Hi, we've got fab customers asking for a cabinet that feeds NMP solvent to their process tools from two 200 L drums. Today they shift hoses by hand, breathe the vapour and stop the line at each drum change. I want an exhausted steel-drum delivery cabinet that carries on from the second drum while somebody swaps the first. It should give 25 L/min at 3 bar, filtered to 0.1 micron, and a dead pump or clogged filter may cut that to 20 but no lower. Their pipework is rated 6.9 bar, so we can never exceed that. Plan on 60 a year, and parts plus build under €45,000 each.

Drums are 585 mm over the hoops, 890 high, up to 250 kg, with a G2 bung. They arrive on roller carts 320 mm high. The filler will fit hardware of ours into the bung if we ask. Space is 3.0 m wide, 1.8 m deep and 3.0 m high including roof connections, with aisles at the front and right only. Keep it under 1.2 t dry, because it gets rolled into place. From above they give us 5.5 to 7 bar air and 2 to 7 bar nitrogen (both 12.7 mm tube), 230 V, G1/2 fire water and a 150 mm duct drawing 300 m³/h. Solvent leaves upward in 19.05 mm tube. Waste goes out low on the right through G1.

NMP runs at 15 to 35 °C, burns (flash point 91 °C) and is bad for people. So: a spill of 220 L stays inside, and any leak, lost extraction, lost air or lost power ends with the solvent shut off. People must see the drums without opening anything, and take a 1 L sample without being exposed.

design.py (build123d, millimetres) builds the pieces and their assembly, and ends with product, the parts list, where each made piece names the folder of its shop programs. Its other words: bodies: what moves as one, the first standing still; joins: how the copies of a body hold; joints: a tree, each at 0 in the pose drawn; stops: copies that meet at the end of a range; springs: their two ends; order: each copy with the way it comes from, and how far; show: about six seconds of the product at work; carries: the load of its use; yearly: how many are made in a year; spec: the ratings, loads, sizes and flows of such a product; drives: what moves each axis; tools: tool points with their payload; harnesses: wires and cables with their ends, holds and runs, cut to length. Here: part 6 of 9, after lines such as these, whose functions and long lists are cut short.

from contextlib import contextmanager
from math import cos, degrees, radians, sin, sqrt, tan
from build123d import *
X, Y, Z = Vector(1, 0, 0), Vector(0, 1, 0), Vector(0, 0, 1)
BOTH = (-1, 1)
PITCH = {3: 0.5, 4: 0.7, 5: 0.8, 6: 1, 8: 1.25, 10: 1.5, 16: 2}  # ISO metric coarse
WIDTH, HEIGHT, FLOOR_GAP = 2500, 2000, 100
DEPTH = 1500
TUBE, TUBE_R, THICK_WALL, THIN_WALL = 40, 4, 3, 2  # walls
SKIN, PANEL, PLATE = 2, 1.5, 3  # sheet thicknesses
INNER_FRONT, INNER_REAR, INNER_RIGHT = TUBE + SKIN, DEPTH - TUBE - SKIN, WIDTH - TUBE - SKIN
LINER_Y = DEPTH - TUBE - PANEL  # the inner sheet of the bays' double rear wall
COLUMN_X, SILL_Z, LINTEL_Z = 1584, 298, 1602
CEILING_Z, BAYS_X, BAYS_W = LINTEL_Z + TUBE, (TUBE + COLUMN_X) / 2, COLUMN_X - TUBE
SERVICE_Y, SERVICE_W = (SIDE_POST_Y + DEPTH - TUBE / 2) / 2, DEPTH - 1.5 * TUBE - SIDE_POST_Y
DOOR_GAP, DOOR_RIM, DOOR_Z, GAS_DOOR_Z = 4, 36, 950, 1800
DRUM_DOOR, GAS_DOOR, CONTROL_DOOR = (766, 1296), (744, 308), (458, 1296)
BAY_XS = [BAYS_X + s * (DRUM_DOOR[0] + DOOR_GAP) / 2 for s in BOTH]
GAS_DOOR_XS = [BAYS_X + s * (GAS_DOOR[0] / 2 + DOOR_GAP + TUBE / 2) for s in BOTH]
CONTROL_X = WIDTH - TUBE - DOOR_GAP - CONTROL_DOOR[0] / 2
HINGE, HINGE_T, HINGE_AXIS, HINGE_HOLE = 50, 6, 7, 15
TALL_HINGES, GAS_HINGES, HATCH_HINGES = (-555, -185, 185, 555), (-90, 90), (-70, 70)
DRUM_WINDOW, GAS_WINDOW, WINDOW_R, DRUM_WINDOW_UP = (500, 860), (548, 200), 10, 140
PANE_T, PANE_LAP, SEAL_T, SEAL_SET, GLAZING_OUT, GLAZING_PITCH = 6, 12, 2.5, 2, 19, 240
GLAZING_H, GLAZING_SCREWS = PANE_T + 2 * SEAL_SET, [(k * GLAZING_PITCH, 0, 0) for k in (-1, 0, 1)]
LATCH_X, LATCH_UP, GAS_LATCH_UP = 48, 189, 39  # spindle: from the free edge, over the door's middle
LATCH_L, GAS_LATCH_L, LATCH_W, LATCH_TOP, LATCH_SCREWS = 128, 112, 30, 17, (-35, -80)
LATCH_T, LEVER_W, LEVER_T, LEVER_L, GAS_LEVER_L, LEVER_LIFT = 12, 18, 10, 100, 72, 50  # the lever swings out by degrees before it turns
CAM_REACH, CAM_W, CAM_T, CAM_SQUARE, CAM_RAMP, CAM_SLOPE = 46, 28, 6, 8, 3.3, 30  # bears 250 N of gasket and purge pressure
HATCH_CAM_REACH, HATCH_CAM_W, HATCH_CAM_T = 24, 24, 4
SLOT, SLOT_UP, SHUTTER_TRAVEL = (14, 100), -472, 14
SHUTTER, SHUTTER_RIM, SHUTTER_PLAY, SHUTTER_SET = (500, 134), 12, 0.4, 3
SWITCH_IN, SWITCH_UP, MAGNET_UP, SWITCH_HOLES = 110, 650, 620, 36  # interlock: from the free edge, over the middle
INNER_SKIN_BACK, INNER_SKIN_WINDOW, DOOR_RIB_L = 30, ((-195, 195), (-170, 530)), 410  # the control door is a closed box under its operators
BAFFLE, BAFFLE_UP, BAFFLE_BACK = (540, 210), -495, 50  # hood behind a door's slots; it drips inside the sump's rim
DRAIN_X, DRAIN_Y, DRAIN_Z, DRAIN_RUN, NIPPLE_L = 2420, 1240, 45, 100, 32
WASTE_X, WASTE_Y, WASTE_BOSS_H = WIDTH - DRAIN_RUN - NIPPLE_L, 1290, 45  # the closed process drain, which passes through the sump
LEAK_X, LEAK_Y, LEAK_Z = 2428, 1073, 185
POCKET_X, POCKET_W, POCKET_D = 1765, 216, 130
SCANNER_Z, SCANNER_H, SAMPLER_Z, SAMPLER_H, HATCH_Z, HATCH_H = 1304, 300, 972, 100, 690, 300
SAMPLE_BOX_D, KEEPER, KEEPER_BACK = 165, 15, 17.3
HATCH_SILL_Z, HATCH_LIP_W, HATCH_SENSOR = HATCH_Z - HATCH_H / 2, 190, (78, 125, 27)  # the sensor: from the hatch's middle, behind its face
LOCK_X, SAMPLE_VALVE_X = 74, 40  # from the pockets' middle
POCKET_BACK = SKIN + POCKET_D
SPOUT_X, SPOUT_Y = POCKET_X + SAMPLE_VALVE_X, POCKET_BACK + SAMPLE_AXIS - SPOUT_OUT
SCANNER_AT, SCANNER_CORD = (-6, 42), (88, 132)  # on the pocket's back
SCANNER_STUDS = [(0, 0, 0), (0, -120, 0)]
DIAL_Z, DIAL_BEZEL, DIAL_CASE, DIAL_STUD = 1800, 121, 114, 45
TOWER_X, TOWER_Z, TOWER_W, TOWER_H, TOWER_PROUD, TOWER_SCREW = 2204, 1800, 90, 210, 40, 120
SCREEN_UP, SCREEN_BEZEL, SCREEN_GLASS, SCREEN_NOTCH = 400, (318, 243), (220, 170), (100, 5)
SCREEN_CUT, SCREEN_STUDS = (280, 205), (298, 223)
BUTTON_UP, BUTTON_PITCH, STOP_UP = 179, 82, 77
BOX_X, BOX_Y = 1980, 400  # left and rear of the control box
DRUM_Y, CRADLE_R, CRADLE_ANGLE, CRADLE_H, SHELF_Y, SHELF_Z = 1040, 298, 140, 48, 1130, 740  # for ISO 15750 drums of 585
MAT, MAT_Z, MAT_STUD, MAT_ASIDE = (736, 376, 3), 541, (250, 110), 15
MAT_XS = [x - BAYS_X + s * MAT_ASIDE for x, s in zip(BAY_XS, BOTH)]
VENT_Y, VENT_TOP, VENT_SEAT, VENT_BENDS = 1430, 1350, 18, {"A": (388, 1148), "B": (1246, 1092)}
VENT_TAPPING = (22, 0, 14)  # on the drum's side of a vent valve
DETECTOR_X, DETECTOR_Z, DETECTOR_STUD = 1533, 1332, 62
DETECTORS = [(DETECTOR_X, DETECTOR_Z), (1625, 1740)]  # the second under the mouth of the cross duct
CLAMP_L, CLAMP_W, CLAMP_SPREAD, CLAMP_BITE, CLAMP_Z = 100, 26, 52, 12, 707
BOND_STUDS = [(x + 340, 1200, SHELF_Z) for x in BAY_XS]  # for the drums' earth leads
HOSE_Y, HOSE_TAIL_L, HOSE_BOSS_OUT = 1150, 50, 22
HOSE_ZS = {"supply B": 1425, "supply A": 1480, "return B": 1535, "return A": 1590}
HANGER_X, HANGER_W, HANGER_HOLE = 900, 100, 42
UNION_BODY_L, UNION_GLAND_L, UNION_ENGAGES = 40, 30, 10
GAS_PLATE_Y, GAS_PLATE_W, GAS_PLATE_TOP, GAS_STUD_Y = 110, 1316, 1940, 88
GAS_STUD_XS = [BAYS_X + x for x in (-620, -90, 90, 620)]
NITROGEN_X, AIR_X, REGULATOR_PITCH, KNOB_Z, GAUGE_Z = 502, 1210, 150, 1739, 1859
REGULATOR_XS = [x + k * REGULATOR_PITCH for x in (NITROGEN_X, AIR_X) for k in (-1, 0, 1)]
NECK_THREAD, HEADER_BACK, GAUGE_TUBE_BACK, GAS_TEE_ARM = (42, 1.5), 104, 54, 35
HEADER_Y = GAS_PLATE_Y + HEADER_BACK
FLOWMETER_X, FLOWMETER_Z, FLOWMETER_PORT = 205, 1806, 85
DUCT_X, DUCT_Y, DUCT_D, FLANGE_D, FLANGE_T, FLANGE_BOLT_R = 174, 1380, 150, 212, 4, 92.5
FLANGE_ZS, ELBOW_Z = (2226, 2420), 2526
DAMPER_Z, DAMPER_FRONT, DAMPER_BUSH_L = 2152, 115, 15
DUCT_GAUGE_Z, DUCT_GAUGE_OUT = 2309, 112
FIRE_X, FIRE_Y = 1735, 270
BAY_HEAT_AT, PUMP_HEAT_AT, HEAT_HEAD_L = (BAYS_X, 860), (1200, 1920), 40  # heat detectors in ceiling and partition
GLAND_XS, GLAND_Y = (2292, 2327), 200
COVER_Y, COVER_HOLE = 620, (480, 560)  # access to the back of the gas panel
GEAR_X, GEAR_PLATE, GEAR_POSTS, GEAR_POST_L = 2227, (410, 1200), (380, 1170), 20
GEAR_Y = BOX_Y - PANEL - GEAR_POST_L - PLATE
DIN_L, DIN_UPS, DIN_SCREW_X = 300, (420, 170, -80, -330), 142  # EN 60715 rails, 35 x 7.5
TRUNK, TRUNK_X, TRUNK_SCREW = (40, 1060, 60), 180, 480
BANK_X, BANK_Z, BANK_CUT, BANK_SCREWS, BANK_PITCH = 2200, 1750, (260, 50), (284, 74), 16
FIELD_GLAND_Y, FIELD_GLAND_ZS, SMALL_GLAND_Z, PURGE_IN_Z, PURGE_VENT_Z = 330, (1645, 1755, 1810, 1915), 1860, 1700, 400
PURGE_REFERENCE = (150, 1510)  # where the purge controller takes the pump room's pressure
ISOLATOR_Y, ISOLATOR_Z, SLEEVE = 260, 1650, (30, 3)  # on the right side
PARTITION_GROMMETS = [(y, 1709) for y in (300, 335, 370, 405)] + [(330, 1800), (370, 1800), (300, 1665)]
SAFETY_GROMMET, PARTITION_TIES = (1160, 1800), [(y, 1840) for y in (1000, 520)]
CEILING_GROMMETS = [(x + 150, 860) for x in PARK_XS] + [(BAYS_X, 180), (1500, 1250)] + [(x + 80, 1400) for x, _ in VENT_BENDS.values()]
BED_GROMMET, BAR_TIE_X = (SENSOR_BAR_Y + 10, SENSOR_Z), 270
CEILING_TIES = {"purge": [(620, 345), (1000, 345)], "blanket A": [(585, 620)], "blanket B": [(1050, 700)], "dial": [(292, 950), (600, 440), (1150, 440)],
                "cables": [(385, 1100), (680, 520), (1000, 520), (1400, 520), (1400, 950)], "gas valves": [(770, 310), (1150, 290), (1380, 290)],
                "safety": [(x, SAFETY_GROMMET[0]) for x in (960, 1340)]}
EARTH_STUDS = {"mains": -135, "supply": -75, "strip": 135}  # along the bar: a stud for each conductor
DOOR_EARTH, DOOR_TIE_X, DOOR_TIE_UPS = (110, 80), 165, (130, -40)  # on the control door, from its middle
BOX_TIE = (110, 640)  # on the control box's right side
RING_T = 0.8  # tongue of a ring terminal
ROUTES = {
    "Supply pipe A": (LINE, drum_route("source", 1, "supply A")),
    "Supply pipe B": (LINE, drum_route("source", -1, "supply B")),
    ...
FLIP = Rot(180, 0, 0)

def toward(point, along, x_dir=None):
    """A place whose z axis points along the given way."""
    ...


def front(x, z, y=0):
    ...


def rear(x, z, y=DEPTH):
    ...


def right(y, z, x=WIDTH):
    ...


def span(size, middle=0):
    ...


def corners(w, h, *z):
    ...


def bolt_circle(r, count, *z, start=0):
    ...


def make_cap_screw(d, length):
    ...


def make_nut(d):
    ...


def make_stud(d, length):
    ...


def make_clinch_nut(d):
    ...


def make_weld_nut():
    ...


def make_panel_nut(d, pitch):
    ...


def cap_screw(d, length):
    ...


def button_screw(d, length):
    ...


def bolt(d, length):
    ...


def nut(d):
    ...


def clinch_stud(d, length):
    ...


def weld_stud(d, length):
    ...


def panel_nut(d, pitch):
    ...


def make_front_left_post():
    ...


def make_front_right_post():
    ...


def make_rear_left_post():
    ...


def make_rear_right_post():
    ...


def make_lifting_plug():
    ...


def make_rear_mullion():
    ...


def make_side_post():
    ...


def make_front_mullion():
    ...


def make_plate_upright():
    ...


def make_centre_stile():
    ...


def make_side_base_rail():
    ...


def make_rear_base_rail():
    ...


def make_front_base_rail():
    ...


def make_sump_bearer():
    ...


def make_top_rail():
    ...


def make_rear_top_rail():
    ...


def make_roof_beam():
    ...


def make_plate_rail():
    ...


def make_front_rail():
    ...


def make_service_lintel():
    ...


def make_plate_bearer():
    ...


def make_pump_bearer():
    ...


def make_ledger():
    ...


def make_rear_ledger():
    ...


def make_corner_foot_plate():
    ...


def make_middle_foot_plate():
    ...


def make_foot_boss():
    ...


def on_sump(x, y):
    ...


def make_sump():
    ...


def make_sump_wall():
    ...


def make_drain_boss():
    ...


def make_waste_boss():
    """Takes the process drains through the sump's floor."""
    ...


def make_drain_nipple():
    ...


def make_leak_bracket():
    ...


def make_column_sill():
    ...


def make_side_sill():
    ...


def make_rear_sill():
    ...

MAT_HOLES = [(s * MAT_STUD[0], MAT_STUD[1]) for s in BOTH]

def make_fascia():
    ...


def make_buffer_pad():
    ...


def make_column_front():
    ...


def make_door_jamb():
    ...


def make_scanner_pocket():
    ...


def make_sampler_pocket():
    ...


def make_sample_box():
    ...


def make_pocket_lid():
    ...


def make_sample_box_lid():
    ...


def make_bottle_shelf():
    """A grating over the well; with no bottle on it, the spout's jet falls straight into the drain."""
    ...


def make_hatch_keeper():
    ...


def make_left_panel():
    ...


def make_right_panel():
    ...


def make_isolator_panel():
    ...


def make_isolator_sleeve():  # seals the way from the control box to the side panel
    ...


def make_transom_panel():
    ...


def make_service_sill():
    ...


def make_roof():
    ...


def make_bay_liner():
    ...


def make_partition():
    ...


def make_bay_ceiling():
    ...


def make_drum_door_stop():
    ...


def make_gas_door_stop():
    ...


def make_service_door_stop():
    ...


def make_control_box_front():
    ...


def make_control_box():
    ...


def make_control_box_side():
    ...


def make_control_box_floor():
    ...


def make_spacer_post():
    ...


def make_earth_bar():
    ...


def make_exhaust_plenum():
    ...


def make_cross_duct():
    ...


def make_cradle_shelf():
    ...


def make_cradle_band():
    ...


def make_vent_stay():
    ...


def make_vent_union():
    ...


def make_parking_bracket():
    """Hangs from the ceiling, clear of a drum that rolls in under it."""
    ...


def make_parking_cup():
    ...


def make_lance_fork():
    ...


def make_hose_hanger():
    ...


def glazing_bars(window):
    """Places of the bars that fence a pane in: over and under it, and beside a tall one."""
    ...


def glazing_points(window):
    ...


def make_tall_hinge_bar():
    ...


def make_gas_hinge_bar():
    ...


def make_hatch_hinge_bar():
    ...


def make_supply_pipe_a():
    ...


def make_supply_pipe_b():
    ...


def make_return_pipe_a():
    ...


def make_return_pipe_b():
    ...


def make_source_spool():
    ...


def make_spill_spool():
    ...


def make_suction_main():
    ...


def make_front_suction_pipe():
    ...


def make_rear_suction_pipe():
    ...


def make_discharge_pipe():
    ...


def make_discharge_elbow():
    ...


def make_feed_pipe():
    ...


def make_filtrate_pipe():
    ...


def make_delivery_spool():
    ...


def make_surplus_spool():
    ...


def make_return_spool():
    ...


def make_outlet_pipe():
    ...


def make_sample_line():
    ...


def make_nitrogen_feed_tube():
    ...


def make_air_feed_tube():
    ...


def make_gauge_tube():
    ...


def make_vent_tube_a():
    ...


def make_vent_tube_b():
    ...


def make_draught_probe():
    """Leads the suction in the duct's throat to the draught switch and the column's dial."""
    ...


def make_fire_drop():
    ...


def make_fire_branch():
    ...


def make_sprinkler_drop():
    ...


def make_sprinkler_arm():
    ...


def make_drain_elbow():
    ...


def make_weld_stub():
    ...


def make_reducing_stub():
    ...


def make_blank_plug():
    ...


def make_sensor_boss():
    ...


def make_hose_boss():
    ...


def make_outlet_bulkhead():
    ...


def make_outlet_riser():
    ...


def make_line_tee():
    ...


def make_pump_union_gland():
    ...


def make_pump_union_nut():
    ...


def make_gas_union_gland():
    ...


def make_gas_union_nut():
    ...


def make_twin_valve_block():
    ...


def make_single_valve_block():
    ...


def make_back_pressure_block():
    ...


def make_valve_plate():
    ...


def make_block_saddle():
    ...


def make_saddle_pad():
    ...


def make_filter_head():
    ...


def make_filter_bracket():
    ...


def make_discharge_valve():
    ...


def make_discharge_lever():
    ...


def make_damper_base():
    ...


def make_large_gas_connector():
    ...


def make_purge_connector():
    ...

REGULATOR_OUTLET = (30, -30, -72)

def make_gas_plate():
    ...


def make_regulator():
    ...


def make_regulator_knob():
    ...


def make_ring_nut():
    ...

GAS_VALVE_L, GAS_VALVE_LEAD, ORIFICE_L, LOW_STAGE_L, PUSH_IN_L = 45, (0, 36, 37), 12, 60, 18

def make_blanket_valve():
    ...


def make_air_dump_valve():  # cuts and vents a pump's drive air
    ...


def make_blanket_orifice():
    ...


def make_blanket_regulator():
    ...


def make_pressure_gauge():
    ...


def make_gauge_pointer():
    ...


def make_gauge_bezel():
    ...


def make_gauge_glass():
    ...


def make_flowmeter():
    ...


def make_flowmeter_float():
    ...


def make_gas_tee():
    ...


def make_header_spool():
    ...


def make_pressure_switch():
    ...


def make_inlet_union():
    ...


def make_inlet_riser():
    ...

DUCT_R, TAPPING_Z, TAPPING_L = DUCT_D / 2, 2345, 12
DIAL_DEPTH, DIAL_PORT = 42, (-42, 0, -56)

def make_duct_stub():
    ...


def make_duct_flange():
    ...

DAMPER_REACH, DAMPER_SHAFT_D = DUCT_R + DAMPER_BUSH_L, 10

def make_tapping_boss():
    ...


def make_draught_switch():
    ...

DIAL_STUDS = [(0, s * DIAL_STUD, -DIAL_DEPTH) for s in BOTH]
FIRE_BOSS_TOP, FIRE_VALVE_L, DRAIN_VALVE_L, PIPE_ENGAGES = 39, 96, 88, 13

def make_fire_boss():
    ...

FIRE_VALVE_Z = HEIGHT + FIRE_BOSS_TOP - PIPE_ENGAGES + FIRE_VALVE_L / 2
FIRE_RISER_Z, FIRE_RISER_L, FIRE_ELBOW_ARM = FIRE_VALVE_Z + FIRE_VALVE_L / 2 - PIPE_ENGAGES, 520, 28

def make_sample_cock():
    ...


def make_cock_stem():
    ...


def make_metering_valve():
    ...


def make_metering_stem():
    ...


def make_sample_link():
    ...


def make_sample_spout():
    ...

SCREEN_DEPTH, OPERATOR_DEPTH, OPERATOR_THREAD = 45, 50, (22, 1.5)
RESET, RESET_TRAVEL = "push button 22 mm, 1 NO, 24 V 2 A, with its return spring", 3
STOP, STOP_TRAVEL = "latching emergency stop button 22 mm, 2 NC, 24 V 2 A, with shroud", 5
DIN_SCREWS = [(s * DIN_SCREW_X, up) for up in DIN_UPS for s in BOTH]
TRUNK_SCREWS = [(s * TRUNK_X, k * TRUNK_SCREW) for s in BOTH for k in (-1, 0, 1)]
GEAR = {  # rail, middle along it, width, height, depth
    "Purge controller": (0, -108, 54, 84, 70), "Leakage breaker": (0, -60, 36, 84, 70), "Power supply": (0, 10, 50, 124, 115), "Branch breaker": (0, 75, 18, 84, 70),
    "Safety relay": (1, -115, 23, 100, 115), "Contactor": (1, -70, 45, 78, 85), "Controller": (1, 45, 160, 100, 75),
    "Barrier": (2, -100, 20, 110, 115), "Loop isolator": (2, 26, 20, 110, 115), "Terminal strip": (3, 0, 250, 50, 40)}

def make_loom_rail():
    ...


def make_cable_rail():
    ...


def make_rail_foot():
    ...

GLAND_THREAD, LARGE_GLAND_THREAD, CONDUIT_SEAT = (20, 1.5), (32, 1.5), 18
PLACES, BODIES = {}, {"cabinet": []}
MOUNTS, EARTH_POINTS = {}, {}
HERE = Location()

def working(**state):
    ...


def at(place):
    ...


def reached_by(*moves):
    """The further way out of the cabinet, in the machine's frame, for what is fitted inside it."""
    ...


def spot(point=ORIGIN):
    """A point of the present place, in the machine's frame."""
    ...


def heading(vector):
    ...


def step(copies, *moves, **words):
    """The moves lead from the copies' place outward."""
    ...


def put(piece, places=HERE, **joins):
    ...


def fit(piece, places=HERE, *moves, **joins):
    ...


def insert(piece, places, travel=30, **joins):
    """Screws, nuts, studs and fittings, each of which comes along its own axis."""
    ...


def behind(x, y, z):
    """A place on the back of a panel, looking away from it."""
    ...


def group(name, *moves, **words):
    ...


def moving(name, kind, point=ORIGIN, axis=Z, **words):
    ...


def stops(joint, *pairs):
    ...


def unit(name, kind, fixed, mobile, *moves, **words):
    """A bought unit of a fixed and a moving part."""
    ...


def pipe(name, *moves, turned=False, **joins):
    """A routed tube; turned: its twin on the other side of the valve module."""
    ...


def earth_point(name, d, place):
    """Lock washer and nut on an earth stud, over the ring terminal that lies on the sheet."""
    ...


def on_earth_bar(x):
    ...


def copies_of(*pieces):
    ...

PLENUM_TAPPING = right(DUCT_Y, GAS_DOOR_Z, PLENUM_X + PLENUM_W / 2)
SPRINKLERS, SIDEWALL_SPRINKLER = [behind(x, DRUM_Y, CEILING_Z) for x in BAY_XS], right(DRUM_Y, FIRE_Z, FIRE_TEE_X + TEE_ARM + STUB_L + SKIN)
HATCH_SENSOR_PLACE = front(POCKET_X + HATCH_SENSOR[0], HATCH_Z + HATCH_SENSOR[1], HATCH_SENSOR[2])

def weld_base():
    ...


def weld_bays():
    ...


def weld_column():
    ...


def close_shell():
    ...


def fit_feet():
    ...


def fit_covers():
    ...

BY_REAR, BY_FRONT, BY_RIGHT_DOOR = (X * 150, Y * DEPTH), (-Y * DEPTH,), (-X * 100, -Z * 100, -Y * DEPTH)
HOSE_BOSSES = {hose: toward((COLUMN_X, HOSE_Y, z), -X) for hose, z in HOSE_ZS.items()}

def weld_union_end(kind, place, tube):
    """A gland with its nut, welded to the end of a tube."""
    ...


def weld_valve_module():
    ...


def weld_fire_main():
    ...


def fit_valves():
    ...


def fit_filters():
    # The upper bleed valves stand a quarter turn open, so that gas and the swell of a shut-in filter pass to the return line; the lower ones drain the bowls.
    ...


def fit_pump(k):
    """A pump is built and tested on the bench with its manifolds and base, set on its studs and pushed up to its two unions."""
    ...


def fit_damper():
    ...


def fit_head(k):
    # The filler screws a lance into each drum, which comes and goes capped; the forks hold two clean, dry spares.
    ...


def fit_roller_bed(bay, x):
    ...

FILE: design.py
def fit_bays():
    clamp_angle = 270 - CRADLE_ANGLE / 2 + degrees(CLAMP_BITE / CRADLE_R)
    with at(front(BAYS_X, MAT_Z, LINER_Y)):
        for x, side in zip(MAT_XS, BOTH):
            fit("Splash mat", Pos(x, 0), Z * 30, -X * side * MAT_ASIDE, -Y * 40, Z * 500, Y * 60, Z * DEPTH)
            with reached_by(*BY_FRONT):
                insert(nut(5), [Pos(x + u, v, MAT[2]) for u, v in MAT_HOLES])
    for point, way_out in zip(DETECTORS, (BY_RIGHT_DOOR, BY_REAR)):
        with at(front(*point, LINER_Y)), reached_by(*way_out):
            insert("Vapour detector", HERE)
            insert(nut(5), [Pos(0, s * DETECTOR_STUD, 4) for s in BOTH])
    for k, bay in enumerate("AB"):
        fit_roller_bed(bay, BAY_XS[k])
        with at(Pos(VENT_BENDS[bay][0], VENT_Y, VENT_TOP)), reached_by(*BY_FRONT), group(f"vent valve {bay}", Z * 30, -Y * 100, -Z * 200):
            fit("Vent valve", crimp=copies_of(f"Vent tube {bay}"))
            insert("Headspace switch", toward(VENT_TAPPING, X))
        fit_head(k)
        with at(Pos(BAY_XS[k], DRUM_Y, CLAMP_Z) * Rot(0, 0, clamp_angle) * Pos(-CRADLE_R - SKIN / 2, 0)), reached_by(*BY_RIGHT_DOOR):
            fit("Earthing clamp", HERE, -Z * 35, clamp=[f"Cradle band-{k + 1}"])  # parked on the band's end
        with reached_by(-Z * 60, *BY_RIGHT_DOOR):
            earth_point(f"drum {bay}", 6, behind(*BOND_STUDS[k]))
    with reached_by(-Z * 200, *BY_RIGHT_DOOR):
        insert("Hose tail", [place * Pos(0, 0, HOSE_BOSS_OUT) for place in HOSE_BOSSES.values()])
    with reached_by(-Z * 250, *BY_FRONT):
        insert("Sprinkler", [place * Pos(0, 0, HOSE_BOSS_OUT) for place in SPRINKLERS])
    with reached_by(X * 300, *BY_RIGHT_DOOR):
        insert("Hose grommet", [toward((HANGER_X + SKIN, HOSE_Y, HOSE_ZS[hose]), X) for hose in ("supply A", "return A")])
    with reached_by(*BY_REAR):
        insert("Sidewall sprinkler", SIDEWALL_SPRINKLER * Pos(0, 0, HOSE_BOSS_OUT))
    with reached_by(Z * 500):
        for piece, y in (("Leak sensor", LEAK_Y), ("Exhaust cleaner", DRAIN_Y)):
            fit(panel_nut(18, 1), behind(LEAK_X, y, LEAK_Z), -X * 60)
            insert(piece, Pos(LEAK_X, y, LEAK_Z + SKIN), 50)
        insert("Drain manifold", on_sump(WASTE_X, WASTE_Y) * Pos(0, 0, WASTE_BOSS_H))


# ======== Gas panel, exhaust and controls ========
REGULATORS = [front(x, KNOB_Z, GAS_PLATE_Y) for x in REGULATOR_XS]
BLANKET_TRAIN = [("Blanket valve", 0), ("Blanket orifice", GAS_VALVE_L), ("Blanket regulator", GAS_VALVE_L + ORIFICE_L)]
OUTLET_FITTINGS = [[("Purge connector", 0)], BLANKET_TRAIN, BLANKET_TRAIN, *[[("Air dump valve", 0)]] * 2, [("Large gas connector", 0)]]  # of each regulator
GAUGE_READINGS = (200, 195, 185, 80, 85, 60)
GEAR_PLACE, BANK_PLACE = front(GEAR_X, DOOR_Z, GEAR_Y), front(BANK_X, BANK_Z, BOX_Y - PANEL - SEAL_SET)
DUCT_DIAL = front(DUCT_X, DUCT_GAUGE_Z, DUCT_Y - DUCT_GAUGE_OUT - DIAL_DEPTH)
DUCT_TAPPING = toward((DUCT_X - DUCT_R, DUCT_Y, TAPPING_Z), -X)
GEAR_COUNTS = {"Branch breaker": 2, "Barrier": 6}


def fit_gas_panel():
    insert("Draught switch", PLENUM_TAPPING * Pos(0, 0, TAPPING_L))
    with group("gas panel", Z * 400):
        fit("Gas plate")
        for k, place in enumerate(REGULATORS):
            with at(place):
                with group(f"regulator {k + 1}", -Z * 60):
                    body = unit(f"regulator {k + 1}", "hinge", "Regulator", "Regulator knob")[:1]
                    tube = fit("Gauge tube", place.inverse() * Pos(REGULATOR_XS[k], 0) * Pos(ROUTES["Gauge tube"][1][0]), Y * 20, crimp=body)
                    with at(Pos(0, GAUGE_Z - KNOB_Z)):
                        gauge = put("Pressure gauge", crimp=tube)
                        step(gauge + put("Gauge pointer", Rot(0, 0, GAUGE_READINGS[k]), press=gauge), Z * 20)
                    for piece, back in OUTLET_FITTINGS[k]:
                        insert(piece, behind(*REGULATOR_OUTLET) * Pos(0, 0, back))
        insert("Ring nut", REGULATORS, 50)
        insert("Gauge glass", [front(x, GAUGE_Z, GAS_PLATE_Y - 7) for x in REGULATOR_XS])
        insert("Gauge bezel", [front(x, GAUGE_Z, GAS_PLATE_Y) for x in REGULATOR_XS])
        with at(front(FLOWMETER_X, FLOWMETER_Z, GAS_PLATE_Y)):
            step(put("Flowmeter") + put("Flowmeter float"), Z * 40)
            insert(panel_nut(16, 1.5), [behind(0, s * FLOWMETER_PORT, -SKIN) for s in BOTH])
        for gas, first in (("Nitrogen", 0), ("Air", 3)):
            with group(f"{gas.lower()} header", Y * 13, Z * 60):
                line = pipe(f"{gas} feed tube")
                weld_union_end("Gas", behind(*ROUTES[f"{gas} feed tube"][1][-1]) * Pos(0, 0, -UNION_GLAND_L), line)
                for k in range(first + 2, first - 1, -1):
                    x = REGULATOR_XS[k]
                    line = fit("Gas tee", Pos(x, HEADER_Y, KNOB_Z) * Rot(0, 0, 180), -X * 30, weld=line, crimp=[f"Regulator-{k + 1}"])
                    if k > first:
                        line = insert("Header spool", toward((x - GAS_TEE_ARM, HEADER_Y, KNOB_Z), -X), weld=line)
                insert("Pressure switch", toward((x - GAS_TEE_ARM, HEADER_Y, KNOB_Z), -X), crimp=line)
    insert(nut(5), [Pos(x, GAS_STUD_Y, CEILING_Z + 2 * SKIN) for x in GAS_STUD_XS], 15)


def fit_dial():
    step(put("Dial case") + put("Dial face") + put("Dial window"), Z * 70)


def fit_exhaust():
    low, high = (Pos(0, 0, z) for z in FLANGE_ZS)
    over, under = Pos(0, 0, SEAL_SET / 2), behind(0, 0, -SEAL_SET / 2)
    with at(Pos(DUCT_X, DUCT_Y)):
        stub = insert("Duct stub", Pos(0, 0, HEIGHT), 60, weld=copies_of("Roof"))
        fit("Duct flange", low * under, Z * 30, weld=stub)
        with at(front(0, DAMPER_Z)):
            bushes = insert("Damper bush", [end * Pos(0, 0, DUCT_R) for end in (HERE, FLIP)], weld=stub)
            with moving("exhaust damper", "hinge", after={"damper wing nut": 180}) as joint:
                shaft = insert("Damper shaft", HERE, 220)
                insert("Damper lever", Pos(0, 0, DAMPER_FRONT), weld=insert("Damper collar", Pos(0, 0, DAMPER_REACH), weld=shaft))
                fit("Damper blade", toward((DAMPER_SHAFT_D / 2, 0, 0), X), Y * 160, weld=shaft)
                with at(behind(0, 0, -DAMPER_REACH)):
                    joint["holds_by"] = insert("Large washer", HERE) + bushes[1:]
                    fit_wing_nut("damper wing nut", Pos(0, 0, 1.6), 12)
    with group("duct spool", Z * 30):
        with at(Pos(DUCT_X, DUCT_Y)):
            spool = fit("Duct spool", low * over)
            flange = fit("Duct flange", low * over, -Z * 30, weld=spool)
            fit("Duct flange", high * under, Z * 30, weld=spool)
        insert("Tapping boss", DUCT_TAPPING, weld=spool)
        insert("Dial bracket", DUCT_DIAL * Pos(0, 0, -DIAL_DEPTH), weld=flange)
        fit("Duct gasket", low * Pos(DUCT_X, DUCT_Y, -SEAL_T / 2), -Z * 30)
    with at(Pos(DUCT_X, DUCT_Y)):
        insert("Duct gasket", high * Pos(0, 0, -SEAL_T / 2))
        with group("duct elbow", Z * 30):
            riser = fit("Elbow half", Pos(0, 0, ELBOW_Z))
            fit("Elbow half", toward((0, 0, ELBOW_Z), -Y, -X), Y * 200, weld=riser)
            fit("Duct flange", high * over, -Z * 30, weld=riser)
        bolts = bolt_circle(FLANGE_BOLT_R, 6)
        for p in bolts:
            seat = Pos(0, 0, FLANGE_T + (RING_T if p == min(bolts) else 0))  # the left bolt also clamps both rings of a bonding jumper
            insert(bolt(6, 20), [level * Pos(p) * under * seat for level in (low, high)], 22)
            insert(nut(6), [level * Pos(p) * over * seat for level in (low, high)], 12)
    insert("Ferrule connector", DUCT_TAPPING * Pos(0, 0, TAPPING_L))
    with at(DUCT_DIAL):
        fit_dial()
        insert(nut(5), [behind(x, y, z - SKIN) for x, y, z in DIAL_STUDS], 12)
    with at(front(FIRE_X, FIRE_VALVE_Z, FIRE_Y) * Rot(0, 0, -90)):
        unit("fire valve", "hinge", "Fire valve", "Fire lever", -X * 30, range=[0, 90])
    insert("Fire riser", Pos(FIRE_X, FIRE_Y, FIRE_RISER_Z))
    insert("Fire elbow", Pos(FIRE_X, FIRE_Y, FIRE_RISER_Z + FIRE_RISER_L - PIPE_ENGAGES + FIRE_ELBOW_ARM))


def gear_place(name, k=0):
    rail, x, w, _, _ = GEAR[name]
    return Pos(x + k * (w + 1), DIN_UPS[rail])


def fit_on_ceiling(piece, x, y, **joins):
    """Reached by the nearer of the roof's two openings."""
    return fit(piece, Pos(x, y, CEILING_Z + SKIN), Z * 30, Vector(BAY_XS[x > BAYS_X] - x, COVER_Y - y), Z * 400, **joins)[0]


def fit_safety_sensors():
    for place, way_out, nut_way in (
            (Pos(*BAY_HEAT_AT, CEILING_Z + SKIN), (X * 300, Z * 400), (-X * 100, -Z * 200, *BY_FRONT)),
            (toward((COLUMN_X, *PUMP_HEAT_AT), -X), (-X * 160, -Z * 100, -Y * 500, Z * 400), (-Z * 30, X * 80, *BY_REAR))):
        with reached_by(*way_out):
            insert("Heat detector", place, 80)
        with reached_by(*nut_way):
            insert(panel_nut(18, 1), place * behind(0, 0, -SKIN), 80)
    fit("Grommet", toward((COLUMN_X, *SAFETY_GROMMET), -X), -X * 250, -Y * 500, Z * 400)
    with reached_by(Z * 30, Y * 220, X * 380, Y * DEPTH):
        MOUNTS["partition"] = insert("Tie mount", [right(*point, COLUMN_X + SKIN) for point in PARTITION_TIES], glue=copies_of("Partition"))
    with at(HATCH_SENSOR_PLACE):
        with reached_by(-X * 100, -Z * 120, *BY_FRONT):
            insert("Grommet", Pos(0, 0, HATCH_SENSOR[2] - SKIN - SAMPLE_BOX_D))
        insert("Drum sensor", HERE, 80)  # the third senses the shut hatch
        with reached_by(-Z * 120, *BY_FRONT):
            insert(panel_nut(18, 1), behind(0, 0, -SKIN), 50)


def fit_controls():
    with at(BANK_PLACE):
        with group("solenoid bank", Z * 80, -Y * 400, Z * 400):
            fit("Solenoid bank")
            fit("Bank gasket", HERE, -Z * 30)
        insert(button_screw(5, 10), [behind(*p) for p in corners(*BANK_SCREWS, -PANEL - SEAL_SET)], 15)
    side = [toward((BOX_X, FIELD_GLAND_Y, z), -X) for z in (PURGE_IN_Z, SMALL_GLAND_Z, *FIELD_GLAND_ZS)]
    roof = [Pos(x, GLAND_Y, HEIGHT) for x in GLAND_XS]
    with at(toward((BOX_X, FIELD_GLAND_Y, PURGE_VENT_Z), -X)):
        with reached_by(Z * 600, Y * 110, *BY_REAR):
            insert("Purge vent", HERE)
        with reached_by(X * 40, *BY_FRONT):
            insert(panel_nut(*GLAND_THREAD), behind(0, 0, -PANEL))
    for piece, size, wall, places in (("Cable gland", LARGE_GLAND_THREAD, PANEL, side[2:]), ("Purge nozzle", GLAND_THREAD, PANEL, side[:1]),
                                      ("Small cable gland", GLAND_THREAD, PANEL, side[1:2]), ("Conduit gland", GLAND_THREAD, SKIN, roof)):
        with reached_by(*[-Z * 60] * (piece == "Cable gland"), Y * 125, *BY_REAR):
            insert(piece, places)
        with reached_by(-Y * 120, X * 40, -Z * 500, *BY_FRONT):
            insert(panel_nut(*size), [place * behind(0, 0, -wall) for place in places])
    with at(right(*PURGE_REFERENCE, BOX_X + PANEL)):
        with reached_by(X * 40, *BY_FRONT):
            insert("Purge nozzle", HERE)
        with reached_by(Y * 290, *BY_REAR):
            insert(panel_nut(*GLAND_THREAD), behind(0, 0, -PANEL))
    with reached_by(-Z * 500, *BY_FRONT):
        for name, x in EARTH_STUDS.items():
            earth_point(name, 6, on_earth_bar(x))
    with at(GEAR_PLACE):
        with group("gear plate", Z * 450):
            fit("Gear plate")
            rails = insert("Mounting rail", [Pos(0, up) for up in DIN_UPS])
            insert("Wiring duct", [Pos(s * TRUNK_X, 0) for s in BOTH])
            insert(button_screw(5, 10), [Pos(x, y, 1) for x, y in DIN_SCREWS] + [Pos(x, y, 2) for x, y in TRUNK_SCREWS], 80)
            for name, (rail, *_) in GEAR.items():
                insert(name, [gear_place(name, k) for k in range(GEAR_COUNTS.get(name, 1))], snap=[rails[rail]])
        insert(cap_screw(6, 12), [Pos(p) for p in corners(*GEAR_POSTS)])
    with at(right(ISOLATOR_Y, ISOLATOR_Z)):
        switch = fit("Isolator", HERE, -Z * 80, -X * 140, -Y * 200, -X * 300)
        insert(panel_nut(*OPERATOR_THREAD), HERE)
        with moving("isolator", "hinge", range=[0, 90]) as joint:
            joint["holds_by"] = switch + insert("Isolator handle", HERE, 60)
    with reached_by(Y * 200, -X * 300, Z * 400):
        insert("Grommet", [toward((COLUMN_X, y, z), -X) for y, z in PARTITION_GROMMETS])
    for point in CEILING_GROMMETS:
        fit_on_ceiling("Grommet", *point)
    for name, points in CEILING_TIES.items():
        MOUNTS[name] = [fit_on_ceiling("Tie mount", *point, glue=copies_of("Bay ceiling")) for point in points]
    MOUNTS["box"] = fit("Tie mount", toward((INNER_RIGHT - PANEL, *BOX_TIE), -X), -X * 100, *BY_FRONT, glue=copies_of("Control box side"))
    fit("Grommet", toward((COLUMN_X, *BED_GROMMET), -X), -X * 30, Z * 200, *BY_RIGHT_DOOR)
    fit("Sealing grommet", rear(TOWER_X, TOWER_Z, INNER_FRONT), Y * 30, -Z * 500, *BY_FRONT)
    insert("Grommet", front(POCKET_X + SCANNER_CORD[0], SCANNER_Z + SCANNER_CORD[1], POCKET_BACK))
    with at(front(POCKET_X, DIAL_Z)):
        fit_dial()
        with reached_by(X * 130, -Z * 700, Y * 400, *BY_REAR):
            fit("Dial stirrup", Pos(0, 0, -DIAL_DEPTH), -Z * 60)
            insert(nut(5), [behind(x, y, z - SKIN) for x, y, z in DIAL_STUDS])
    with at(front(TOWER_X, TOWER_Z)):
        step([put(piece)[0] for piece in ("Signal tower", "Red lens", "Amber lens", "Green lens", "Tower cover")], Z * 30)
        insert(button_screw(4, 8), [Pos(0, s * TOWER_SCREW, 3) for s in BOTH], 60)
    with at(front(POCKET_X, SCANNER_Z, POCKET_BACK) * Pos(SCANNER_AT)):
        step(put("Scanner cradle") + put("Scanner"), Z * 150)
        with reached_by(X * 130, Y * 400, *BY_REAR):
            insert(nut(4), [behind(x, y, -PANEL) for x, y, _ in SCANNER_STUDS])
    for side, body, handle, stem in zip(BOTH, ("sample cock", "metering valve"), ("Cock handle", "Metering knob"), copies_of("Cock stem", "Metering stem")):
        with working(body=body):
            insert(handle, front(POCKET_X + side * SAMPLE_VALVE_X, SAMPLER_Z, POCKET_BACK), 150, press=[stem])
    for side, duct in zip(BOTH, copies_of("Wiring duct")):
        insert("Duct cover", GEAR_PLACE * Pos(side * TRUNK_X, 0, TRUNK[2]), 450, snap=[duct])


# ======== Hanging the doors ========
def fit_wing_nut(name, place, turns):
    with at(place), moving(name, "screw", pitch=PITCH[6], range=[0, 360 * turns], comes_out=True):
        return insert("Wing nut", Rot(0, 0, 60))


def fit_shutter(name, leaf):
    with at(Pos(SHUTTER_SET, SLOT_UP)):
        travel = [end - SHUTTER_SET for end in span(SHUTTER_TRAVEL)]
        with moving(f"{name} shutter", "slide", axis=X, range=travel, after={f"{name} wing nut": 180}) as joint:
            with group(f"{name} shutter", -Z * 50):
                stud = insert(clinch_stud(6, 12), Pos(0, 0, -2 * PANEL), -30, press=fit("Air shutter", Pos(0, 0, -PANEL)))
            joint["holds_by"] = fit_wing_nut(f"{name} wing nut", HERE, 9) + leaf
    stops(joint, stud + leaf, stud + leaf)
    insert("Shutter guide", [Pos(0, SLOT_UP, -PANEL) * Rot(0, 0, turn) * Pos(0, SHUTTER[1] / 2 + SHUTTER_PLAY) for turn in (0, 180)], -50, weld=leaf)


def fit_window(kind, window, up, leaf):
    points, back = glazing_points(window), -PANEL - SEAL_SET - PANE_T
    with at(Pos(0, up)):
        insert("Glazing bar", [Pos(0, 0, -PANEL) * place for place in glazing_bars(window)], -50, weld=leaf)
        seal = insert(f"{kind} window seal", Pos(0, 0, -PANEL), -50, glue=leaf)
        pane = put(f"{kind} pane", Pos(0, 0, back + PANE_T), glue=seal)
        step(pane + put(f"{kind} pane wires", Pos(0, 0, back)), -Z * 50)
        insert(f"{kind} window seal", Pos(0, 0, back), -50, glue=pane)
        insert(f"{kind} window frame", Pos(0, 0, back - SEAL_SET), -50)
        insert(button_screw(5, 10), [behind(x, y, back - SEAL_SET - SKIN) for x, y, _ in points])


def fit_operators(leaf):
    with at(Pos(0, SCREEN_UP)):
        case = put("Touch panel")
        step(case + put("Touch screen", glue=case), Z * 60)
        insert(nut(4), [behind(*p) for p in corners(*SCREEN_STUDS, -PANEL)])
    places = [Pos(k * BUTTON_PITCH, BUTTON_UP) for k in (-1, 1, 0)] + [Pos(0, STOP_UP)]
    insert("Power lamp", places[0], 60)
    insert("Alarm lamp", places[1], 60)
    for place, word, travel in zip(places[2:], ("Reset", "Stop"), (RESET_TRAVEL, STOP_TRAVEL)):
        with at(place):
            unit(f"{word.lower()} button", "slide", f"{word} switch", f"{word} button", Z * 60, axis=-Z, range=[0, travel])
    insert(panel_nut(*OPERATOR_THREAD), [place * behind(0, 0, -PANEL) for place in places], 60)
    insert(weld_stud(5, 12), behind(*DOOR_EARTH, -PANEL), weld=leaf)
    earth_point("door", 5, behind(*DOOR_EARTH, -PANEL))
    MOUNTS["door"] = insert("Tie mount", [behind(DOOR_TIE_X, up, -PANEL) for up in DOOR_TIE_UPS], glue=leaf)


def fit_cam(name, piece, place, thickness):
    with working(body=name):
        insert(piece, place, -20)
        insert("Cam screw", place * behind(0, 0, -thickness))


def fit_latch(door, kind, hand, turned, throw):
    latch, lever, lifted = f"{door} latch", f"{door} lever", LEVER_LIFT if turned else 0
    body = put(f"{kind} body")
    with moving(latch, "hinge", axis=Z * hand * throw, range=[-turned, 90 - turned]) as turning, at(Rot(0, 0, hand * turned)):
        hub = put(f"{kind} hub")
        with moving(lever, "hinge", Z * LATCH_T, -X, range=[-lifted, LEVER_LIFT - lifted]) as lifting:
            handle = put(f"{kind} lever", Pos(0, 0, LATCH_T) * Rot(-lifted, 0, 0) * Pos(0, 0, -LATCH_T))
    turning["holds_by"], lifting["holds_by"] = body + hub, hub + handle
    if turned:
        lifting["after"] = {latch: -turned}
    else:
        turning["after"] = {lever: LEVER_LIFT}
    step(body + hub + handle, Z * 60)
    insert(button_screw(4, 8), [behind(0, y, -PANEL) for y in LATCH_SCREWS])
    fit_cam(latch, "Latch cam", Pos(0, 0, -INNER_FRONT) * Rot(0, 0, 90 + hand * (90 + turned)), CAM_T)


def fit_hinges(name, hand, x, ups):
    places = [Pos(hand * x, up) * Rot(0, 0, 90 - 90 * hand) for up in ups]
    for place in places:
        fixed = put("Hinge frame leaf", place)
        with working(body=name):
            step(fixed + put("Hinge door leaf", place), Z * 30)
    for body, side in (("cabinet", 1), (name, -1)):
        with working(body=body):
            insert("Hinge screw", [place * Pos(side * HINGE_HOLE, s * HINGE_HOLE, HINGE_T) for place in places for s in BOTH])


def hang_door(piece, place, size, hand, swing, turned=0, throw=1):
    """hand: the side of the hinges; turned: how far the handle stands open; throw: 1 if it turns toward the hinges."""
    name, gas, w = piece.lower(), size == GAS_DOOR, size[0]
    kind = {DRUM_DOOR: "Drum", GAS_DOOR: "Gas", CONTROL_DOOR: "Control"}[size]
    hinge_x, ups = (w + DOOR_GAP) / 2, GAS_HINGES if gas else TALL_HINGES
    unlatched = {f"{name} lever": 0 if turned else LEVER_LIFT, f"{name} latch": 90 - turned}
    switch = Pos(-hand * (w / 2 - SWITCH_IN), 0)
    holes = [switch * Pos(s * SWITCH_HOLES / 2, 0) for s in BOTH]
    with at(place):
        stop = {"Control door": "Control box front-1", "Service door": "Service door stop-1"}.get(piece, f"{kind} door stop-1")
        insert(f"{kind} door gasket", Pos(0, 0, -TUBE), 60, glue=[stop])
        if not gas:
            with reached_by(-Z * 100, Vector(heading(Z * 200))):
                insert("Door switch", switch * Pos(0, SWITCH_UP, -INNER_FRONT), -30)
                insert(nut(5), [hole * behind(0, SWITCH_UP, -INNER_FRONT - 12) for hole in holes])
        # A door has no stay: its swing ends on its own hinges, or on what stands out beside it.
        swung_in = {"at": spot((-hand * (w / 2 - 16), 0, -25)), "axis": heading(-Y * hand), "angle": 5}
        with moving(name, "hinge", (hand * hinge_x, 0, HINGE_AXIS), Y * hand, range=[0, swing], after=unlatched, holds_by="hand"):
            with group(name, X * hand * 10, Z * 120, turn=swung_in):
                leaf = fit(piece)
                insert("Gas hinge bar" if gas else "Tall hinge bar", Pos(hand * (hinge_x - HINGE_HOLE), 0, -PANEL), -50, weld=leaf)
                if not gas:
                    insert("Magnet block", switch * Pos(0, MAGNET_UP, -PANEL), -50, weld=leaf)
                if kind == "Drum":
                    fit_shutter(name, leaf)
                    insert("Splash baffle", behind(0, BAFFLE_UP, -BAFFLE_BACK), 50, weld=leaf)
                if kind == "Control":
                    rib = fit("Door rib", toward((0, INNER_SKIN_WINDOW[1][0], 0), -Y), -Z * 50, weld=leaf)
                    insert("Door inner skin", Pos(0, 0, -INNER_SKIN_BACK), -50, weld=leaf + rib)
                    fit_operators(leaf)
                elif piece != "Service door":
                    fit_window(kind, GAS_WINDOW if gas else DRUM_WINDOW, 0 if gas else DRUM_WINDOW_UP, leaf)
                if not gas:
                    insert("Door magnet", switch * Pos(0, MAGNET_UP, -PANEL - GLAZING_H), -50)
                    insert(button_screw(5, 10), [hole * behind(0, MAGNET_UP, -PANEL - GLAZING_H - 3) for hole in holes])
                with at(Pos(-hand * (w / 2 - LATCH_X), GAS_LATCH_UP if gas else LATCH_UP)):
                    fit_latch(name, "Gas latch" if gas else "Latch", hand, turned, throw)
        fit_hinges(name, hand, hinge_x, ups)


def hang_hatch(swing):
    name, lock = "sample hatch", "hatch lock"
    fit("Sample bottle", Pos(SPOUT_X, SPOUT_Y, HATCH_SILL_Z), -Y * 200, rests=["Bottle shelf-1"])
    with at(front(POCKET_X, HATCH_Z)):
        with moving(name, "hinge", (-POCKET_W / 2, 0, HINGE_AXIS), -Y, range=[0, swing], after={lock: 90}, holds_by="hand"):
            with group(name, -X * 5.5, Z * 60, turn={"at": spot((POCKET_W / 2 - KEEPER, 0, -KEEPER_BACK)), "axis": heading(Y), "angle": 0.8}):
                leaf = fit("Sample hatch")
                insert("Hatch hinge bar", Pos(HINGE_HOLE - POCKET_W / 2, 0, -SKIN), -30, weld=leaf)
                insert("Hatch drip lip", Pos(0, -HATCH_H / 2, -SKIN), -30, weld=leaf)
                with at(Pos(LOCK_X, 0)):
                    unit(lock, "hinge", "Hatch lock body", "Hatch lock wing", Z * 30, range=[0, 90])
                    insert(panel_nut(18, 1), behind(0, 0, -SKIN))
                    fit_cam(lock, "Hatch cam", Pos(0, 0, -KEEPER_BACK), HATCH_CAM_T)
        fit_hinges(name, -1, POCKET_W / 2, HATCH_HINGES)


CONTROL_PLACE = front(CONTROL_X, DOOR_Z)

weld_base()
weld_bays()
weld_column()
weld_valve_module()
weld_fire_main()
fit_gas_panel()
close_shell()
fit_exhaust()
fit_feet()
with reached_by(*BY_REAR):
    fit_damper()
    fit_valves()
with reached_by(X * 70, *BY_REAR):
    fit_filters()
fit_pump(0)
fit_pump(1)
fit_bays()
fit_safety_sensors()
fit_controls()
hang_door("Left drum door", front(BAY_XS[0], DOOR_Z), DRUM_DOOR, -1, 184)
hang_door("Right drum door", front(BAY_XS[1], DOOR_Z), DRUM_DOOR, 1, 165)
hang_door("Left gas door", front(GAS_DOOR_XS[0], GAS_DOOR_Z), GAS_DOOR, -1, 184)
hang_door("Right gas door", front(GAS_DOOR_XS[1], GAS_DOOR_Z), GAS_DOOR, 1, 173, turned=50)
hang_door("Control door", CONTROL_PLACE, CONTROL_DOOR, 1, 184, throw=-1)
hang_door("Service door", right(SERVICE_Y, DOOR_Z), DRUM_DOOR, 1, 184)
hang_hatch(178)
fit_covers()


def placed(piece, name):
    return [place * piece for place in PLACES[name]]


if __name__ == "__main__":
    assembly = Compound(children=[
        *placed(make_rear_base_rail(), "Rear base rail"),  # Rear base rail
        *placed(make_rear_left_post(), "Rear left post"),  # Rear left post
        *placed(make_side_base_rail(), "Side base rail"),  # Side base rail
        *placed(make_front_left_post(), "Front left post"),  # Front left post
        *placed(make_rear_right_post(), "Rear right post"),  # Rear right post
        *placed(make_front_right_post(), "Front right post"),  # Front right post
        *placed(make_front_base_rail(), "Front base rail"),  # Front base rail
        *placed(make_sump_bearer(), "Sump bearer"),  # Sump bearer
        *placed(make_corner_foot_plate(), "Corner foot plate"),  # Corner foot plate
        *placed(make_foot_boss(), "Foot boss"),  # Foot boss
        *placed(make_middle_foot_plate(), "Middle foot plate"),  # Middle foot plate
        *placed(make_tall_hinge_bar(), "Tall hinge bar"),  # Tall hinge bar
        *placed(make_gas_hinge_bar(), "Gas hinge bar"),  # Gas hinge bar
        *placed(make_sump(), "Sump"),  # Sump
        *placed(make_sump_wall(), "Sump wall"),  # Sump wall
        *placed(make_ledger(), "Ledger"),  # Ledger
        *placed(make_weld_nut(), "Weld nut"),  # Weld nut
        *placed(make_rear_ledger(), "Rear ledger"),  # Rear ledger
        *placed(make_leak_bracket(), "Leak bracket"),  # Leak bracket
        *placed(make_drain_boss(), "Drain boss"),  # Drain boss
        *placed(make_drain_elbow(), "Drain elbow"),  # Drain elbow
        *placed(make_drain_nipple(), "Drain nipple"),  # Drain nipple

        *placed(make_waste_boss(), "Waste boss"),  # Waste boss
        *placed(make_service_door_stop(), "Service door stop"),  # Service door stop
        *placed(make_stud(5, 20), "Clinch stud M5x20"),  # Clinch stud M5x20
        *placed(make_rear_mullion(), "Rear mullion"),  # Rear mullion
        *placed(make_rear_top_rail(), "Rear top rail"),  # Rear top rail
        *placed(make_bay_liner(), "Bay liner"),  # Bay liner
        *placed(make_stud(5, 12), "Clinch stud M5x12"),  # Clinch stud M5x12
        *placed(make_partition(), "Partition"),  # Partition
        *placed(make_cradle_shelf(), "Cradle shelf"),  # Cradle shelf
        *placed(make_stud(6, 12), "Weld stud M6x12"),  # Weld stud M6x12
        *placed(make_cradle_band(), "Cradle band"),  # Cradle band
        *placed(make_exhaust_plenum(), "Exhaust plenum"),  # Exhaust plenum
        *placed(make_cross_duct(), "Cross duct"),  # Cross duct
        *placed(make_vent_union(), "Vent union"),  # Vent union
        *placed(make_vent_tube_a(), "Vent tube A"),  # Vent tube A
        *placed(make_vent_stay(), "Vent stay"),  # Vent stay
        *placed(make_vent_tube_b(), "Vent tube B"),  # Vent tube B
        *placed(make_parking_bracket(), "Parking bracket"),  # Parking bracket
        *placed(make_parking_cup(), "Parking cup"),  # Parking cup
        *placed(make_drum_door_stop(), "Drum door stop"),  # Drum door stop
        *placed(make_centre_stile(), "Centre stile"),  # Centre stile
        *placed(make_bay_ceiling(), "Bay ceiling"),  # Bay ceiling
        *placed(make_hose_hanger(), "Hose hanger"),  # Hose hanger
        *placed(make_tapping_boss(), "Tapping boss"),  # Tapping boss
        *placed(make_draught_probe(), "Draught probe"),  # Draught probe
        *placed(make_fire_branch(), "Fire branch"),  # Fire branch
        *placed(make_sprinkler_drop(), "Sprinkler drop"),  # Sprinkler drop
        *placed(make_sprinkler_arm(), "Sprinkler arm"),  # Sprinkler arm
        *placed(make_hose_boss(), "Hose boss"),  # Hose boss
        *placed(make_gas_door_stop(), "Gas door stop"),  # Gas door stop
        *placed(make_fascia(), "Fascia"),  # Fascia
        *placed(make_buffer_pad(), "Buffer pad"),  # Buffer pad
        *placed(make_front_rail(), "Front rail"),  # Front rail
        *placed(make_front_mullion(), "Front mullion"),  # Front mullion
        *placed(make_plate_bearer(), "Plate bearer"),  # Plate bearer
        *placed(make_pump_bearer(), "Pump bearer"),  # Pump bearer
        *placed(make_plate_upright(), "Plate upright"),  # Plate upright
        *placed(make_control_box_front(), "Control box front"),  # Control box front
        *placed(make_control_box(), "Control box"),  # Control box
        *placed(make_earth_bar(), "Earth bar"),  # Earth bar
        *placed(make_spacer_post(), "Spacer post"),  # Spacer post
        *placed(make_control_box_side(), "Control box side"),  # Control box side
        *placed(make_control_box_floor(), "Control box floor"),  # Control box floor
        *placed(make_cable_rail(), "Cable rail"),  # Cable rail
        *placed(make_rail_foot(), "Rail foot"),  # Rail foot
        *placed(make_column_front(), "Column front"),  # Column front
        *placed(make_clinch_nut(4), "Clinch nut M4"),  # Clinch nut M4
        *placed(make_hatch_hinge_bar(), "Hatch hinge bar"),  # Hatch hinge bar
        *placed(make_door_jamb(), "Door jamb"),  # Door jamb
        *placed(make_column_sill(), "Column sill"),  # Column sill
        *placed(make_scanner_pocket(), "Scanner pocket"),  # Scanner pocket
        *placed(make_pocket_lid(), "Pocket lid"),  # Pocket lid
        *placed(make_sampler_pocket(), "Sampler pocket"),  # Sampler pocket
        *placed(make_sample_box(), "Sample box"),  # Sample box
        *placed(make_sample_box_lid(), "Sample box lid"),  # Sample box lid
        *placed(make_bottle_shelf(), "Bottle shelf"),  # Bottle shelf
        *placed(make_hatch_keeper(), "Hatch keeper"),  # Hatch keeper
        *placed(make_side_post(), "Side post"),  # Side post
        *placed(make_service_lintel(), "Service lintel"),  # Service lintel
        *placed(make_service_sill(), "Service sill"),  # Service sill
        *placed(make_side_sill(), "Side sill"),  # Side sill
        *placed(make_rear_sill(), "Rear sill"),  # Rear sill
        *placed(make_valve_plate(), "Valve plate"),  # Valve plate
        *placed(make_block_saddle(), "Block saddle"),  # Block saddle
        *placed(make_saddle_pad(), "Saddle pad"),  # Saddle pad
        *placed(make_twin_valve_block(), "Twin valve block"),  # Twin valve block
        *placed(make_weld_stub(), "Weld stub"),  # Weld stub
        *placed(make_blank_plug(), "Blank plug"),  # Blank plug
        *placed(make_cap_screw(6, 55), "Cap screw M6x55"),  # Cap screw M6x55
        *placed(make_reducing_stub(), "Reducing stub"),  # Reducing stub
        *placed(make_sensor_boss(), "Sensor boss"),  # Sensor boss
        *placed(make_single_valve_block(), "Single valve block"),  # Single valve block
        *placed(make_back_pressure_block(), "Back pressure block"),  # Back pressure block
        *placed(make_line_tee(), "Line tee"),  # Line tee
        *placed(make_source_spool(), "Source spool"),  # Source spool
        *placed(make_spill_spool(), "Spill spool"),  # Spill spool
        *placed(make_suction_main(), "Suction main"),  # Suction main
        *placed(make_delivery_spool(), "Delivery spool"),  # Delivery spool
        *placed(make_surplus_spool(), "Surplus spool"),  # Surplus spool
        *placed(make_return_spool(), "Return spool"),  # Return spool
        *placed(make_outlet_pipe(), "Outlet pipe"),  # Outlet pipe
        *placed(make_front_suction_pipe(), "Front suction pipe"),  # Front suction pipe
        *placed(make_pump_union_gland(), "Pump union gland"),  # Pump union gland
        *placed(make_pump_union_nut(), "Pump union nut"),  # Pump union nut
        *placed(make_discharge_valve(), "Discharge valve"),  # Discharge valve
        *placed(make_discharge_lever(), "Discharge lever"),  # Discharge lever
        *placed(make_discharge_elbow(), "Discharge elbow"),  # Discharge elbow
        *placed(make_discharge_pipe(), "Discharge pipe"),  # Discharge pipe
        *placed(make_filter_bracket(), "Filter bracket"),  # Filter bracket
        *placed(make_filter_head(), "Filter head"),  # Filter head
        *placed(make_cap_screw(6, 12), "Cap screw M6x12"),  # Cap screw M6x12
        *placed(make_feed_pipe(), "Feed pipe"),  # Feed pipe
        *placed(make_filtrate_pipe(), "Filtrate pipe"),  # Filtrate pipe
        *placed(make_rear_suction_pipe(), "Rear suction pipe"),  # Rear suction pipe
        *placed(make_damper_base(), "Damper base"),  # Damper base
        *placed(make_supply_pipe_b(), "Supply pipe B"),  # Supply pipe B
        *placed(make_supply_pipe_a(), "Supply pipe A"),  # Supply pipe A
        *placed(make_return_pipe_b(), "Return pipe B"),  # Return pipe B
        *placed(make_return_pipe_a(), "Return pipe A"),  # Return pipe A
        *placed(make_sample_link(), "Sample link"),  # Sample link
        *placed(make_sample_cock(), "Sample cock"),  # Sample cock
        *placed(make_cock_stem(), "Cock stem"),  # Cock stem
        *placed(make_metering_valve(), "Metering valve"),  # Metering valve
        *placed(make_metering_stem(), "Metering stem"),  # Metering stem
        *placed(make_panel_nut(16, 1), "Panel nut M16x1"),  # Panel nut M16x1
        *placed(make_sample_spout(), "Sample spout"),  # Sample spout
        *placed(make_sample_line(), "Sample line"),  # Sample line
        *placed(make_fire_drop(), "Fire drop"),  # Fire drop
        *placed(make_draught_switch(), "Draught switch"),  # Draught switch
        *placed(make_gas_plate(), "Gas plate"),  # Gas plate
        *placed(make_regulator(), "Regulator"),  # Regulator
        *placed(make_regulator_knob(), "Regulator knob"),  # Regulator knob
        *placed(make_gauge_tube(), "Gauge tube"),  # Gauge tube
        *placed(make_pressure_gauge(), "Pressure gauge"),  # Pressure gauge
        *placed(make_gauge_pointer(), "Gauge pointer"),  # Gauge pointer
        *placed(make_purge_connector(), "Purge connector"),  # Purge connector
        *placed(make_blanket_valve(), "Blanket valve"),  # Blanket valve
        *placed(make_blanket_orifice(), "Blanket orifice"),  # Blanket orifice
        *placed(make_blanket_regulator(), "Blanket regulator"),  # Blanket regulator
        *placed(make_air_dump_valve(), "Air dump valve"),  # Air dump valve
        *placed(make_large_gas_connector(), "Large gas connector"),  # Large gas connector
        *placed(make_ring_nut(), "Ring nut"),  # Ring nut
        *placed(make_gauge_glass(), "Gauge glass"),  # Gauge glass
        *placed(make_gauge_bezel(), "Gauge bezel"),  # Gauge bezel
        *placed(make_flowmeter(), "Flowmeter"),  # Flowmeter
        *placed(make_flowmeter_float(), "Flowmeter float"),  # Flowmeter float
        *placed(make_panel_nut(16, 1.5), "Panel nut M16x1.5"),  # Panel nut M16x1.5
        *placed(make_nitrogen_feed_tube(), "Nitrogen feed tube"),  # Nitrogen feed tube
        *placed(make_gas_union_gland(), "Gas union gland"),  # Gas union gland
        *placed(make_gas_union_nut(), "Gas union nut"),  # Gas union nut
        *placed(make_gas_tee(), "Gas tee"),  # Gas tee
        *placed(make_header_spool(), "Header spool"),  # Header spool
        *placed(make_pressure_switch(), "Pressure switch"),  # Pressure switch
        *placed(make_air_feed_tube(), "Air feed tube"),  # Air feed tube
        *placed(make_nut(5), "Nut M5"),  # Nut M5
        *placed(make_top_rail(), "Top rail"),  # Top rail
        *placed(make_left_panel(), "Left panel"),  # Left panel
        *placed(make_lance_fork(), "Lance fork"),  # Lance fork
        *placed(make_right_panel(), "Right panel"),  # Right panel
        *placed(make_isolator_sleeve(), "Isolator sleeve"),  # Isolator sleeve
        *placed(make_isolator_panel(), "Isolator panel"),  # Isolator panel
        *placed(make_transom_panel(), "Transom panel"),  # Transom panel
        *placed(make_plate_rail(), "Plate rail"),  # Plate rail
        *placed(make_loom_rail(), "Loom rail"),  # Loom rail
        *placed(make_roof_beam(), "Roof beam"),  # Roof beam
        *placed(make_lifting_plug(), "Lifting plug"),  # Lifting plug
        *placed(make_roof(), "Roof"),  # Roof
        *placed(make_outlet_bulkhead(), "Outlet bulkhead"),  # Outlet bulkhead
        *placed(make_outlet_riser(), "Outlet riser"),  # Outlet riser
        *placed(make_fire_boss(), "Fire boss"),  # Fire boss
        *placed(make_inlet_union(), "Inlet union"),  # Inlet union
        *placed(make_inlet_riser(), "Inlet riser"),  # Inlet riser
        *placed(make_duct_stub(), "Duct stub"),  # Duct stub
        *placed(make_duct_flange(), "Duct flange"),  # Duct flange
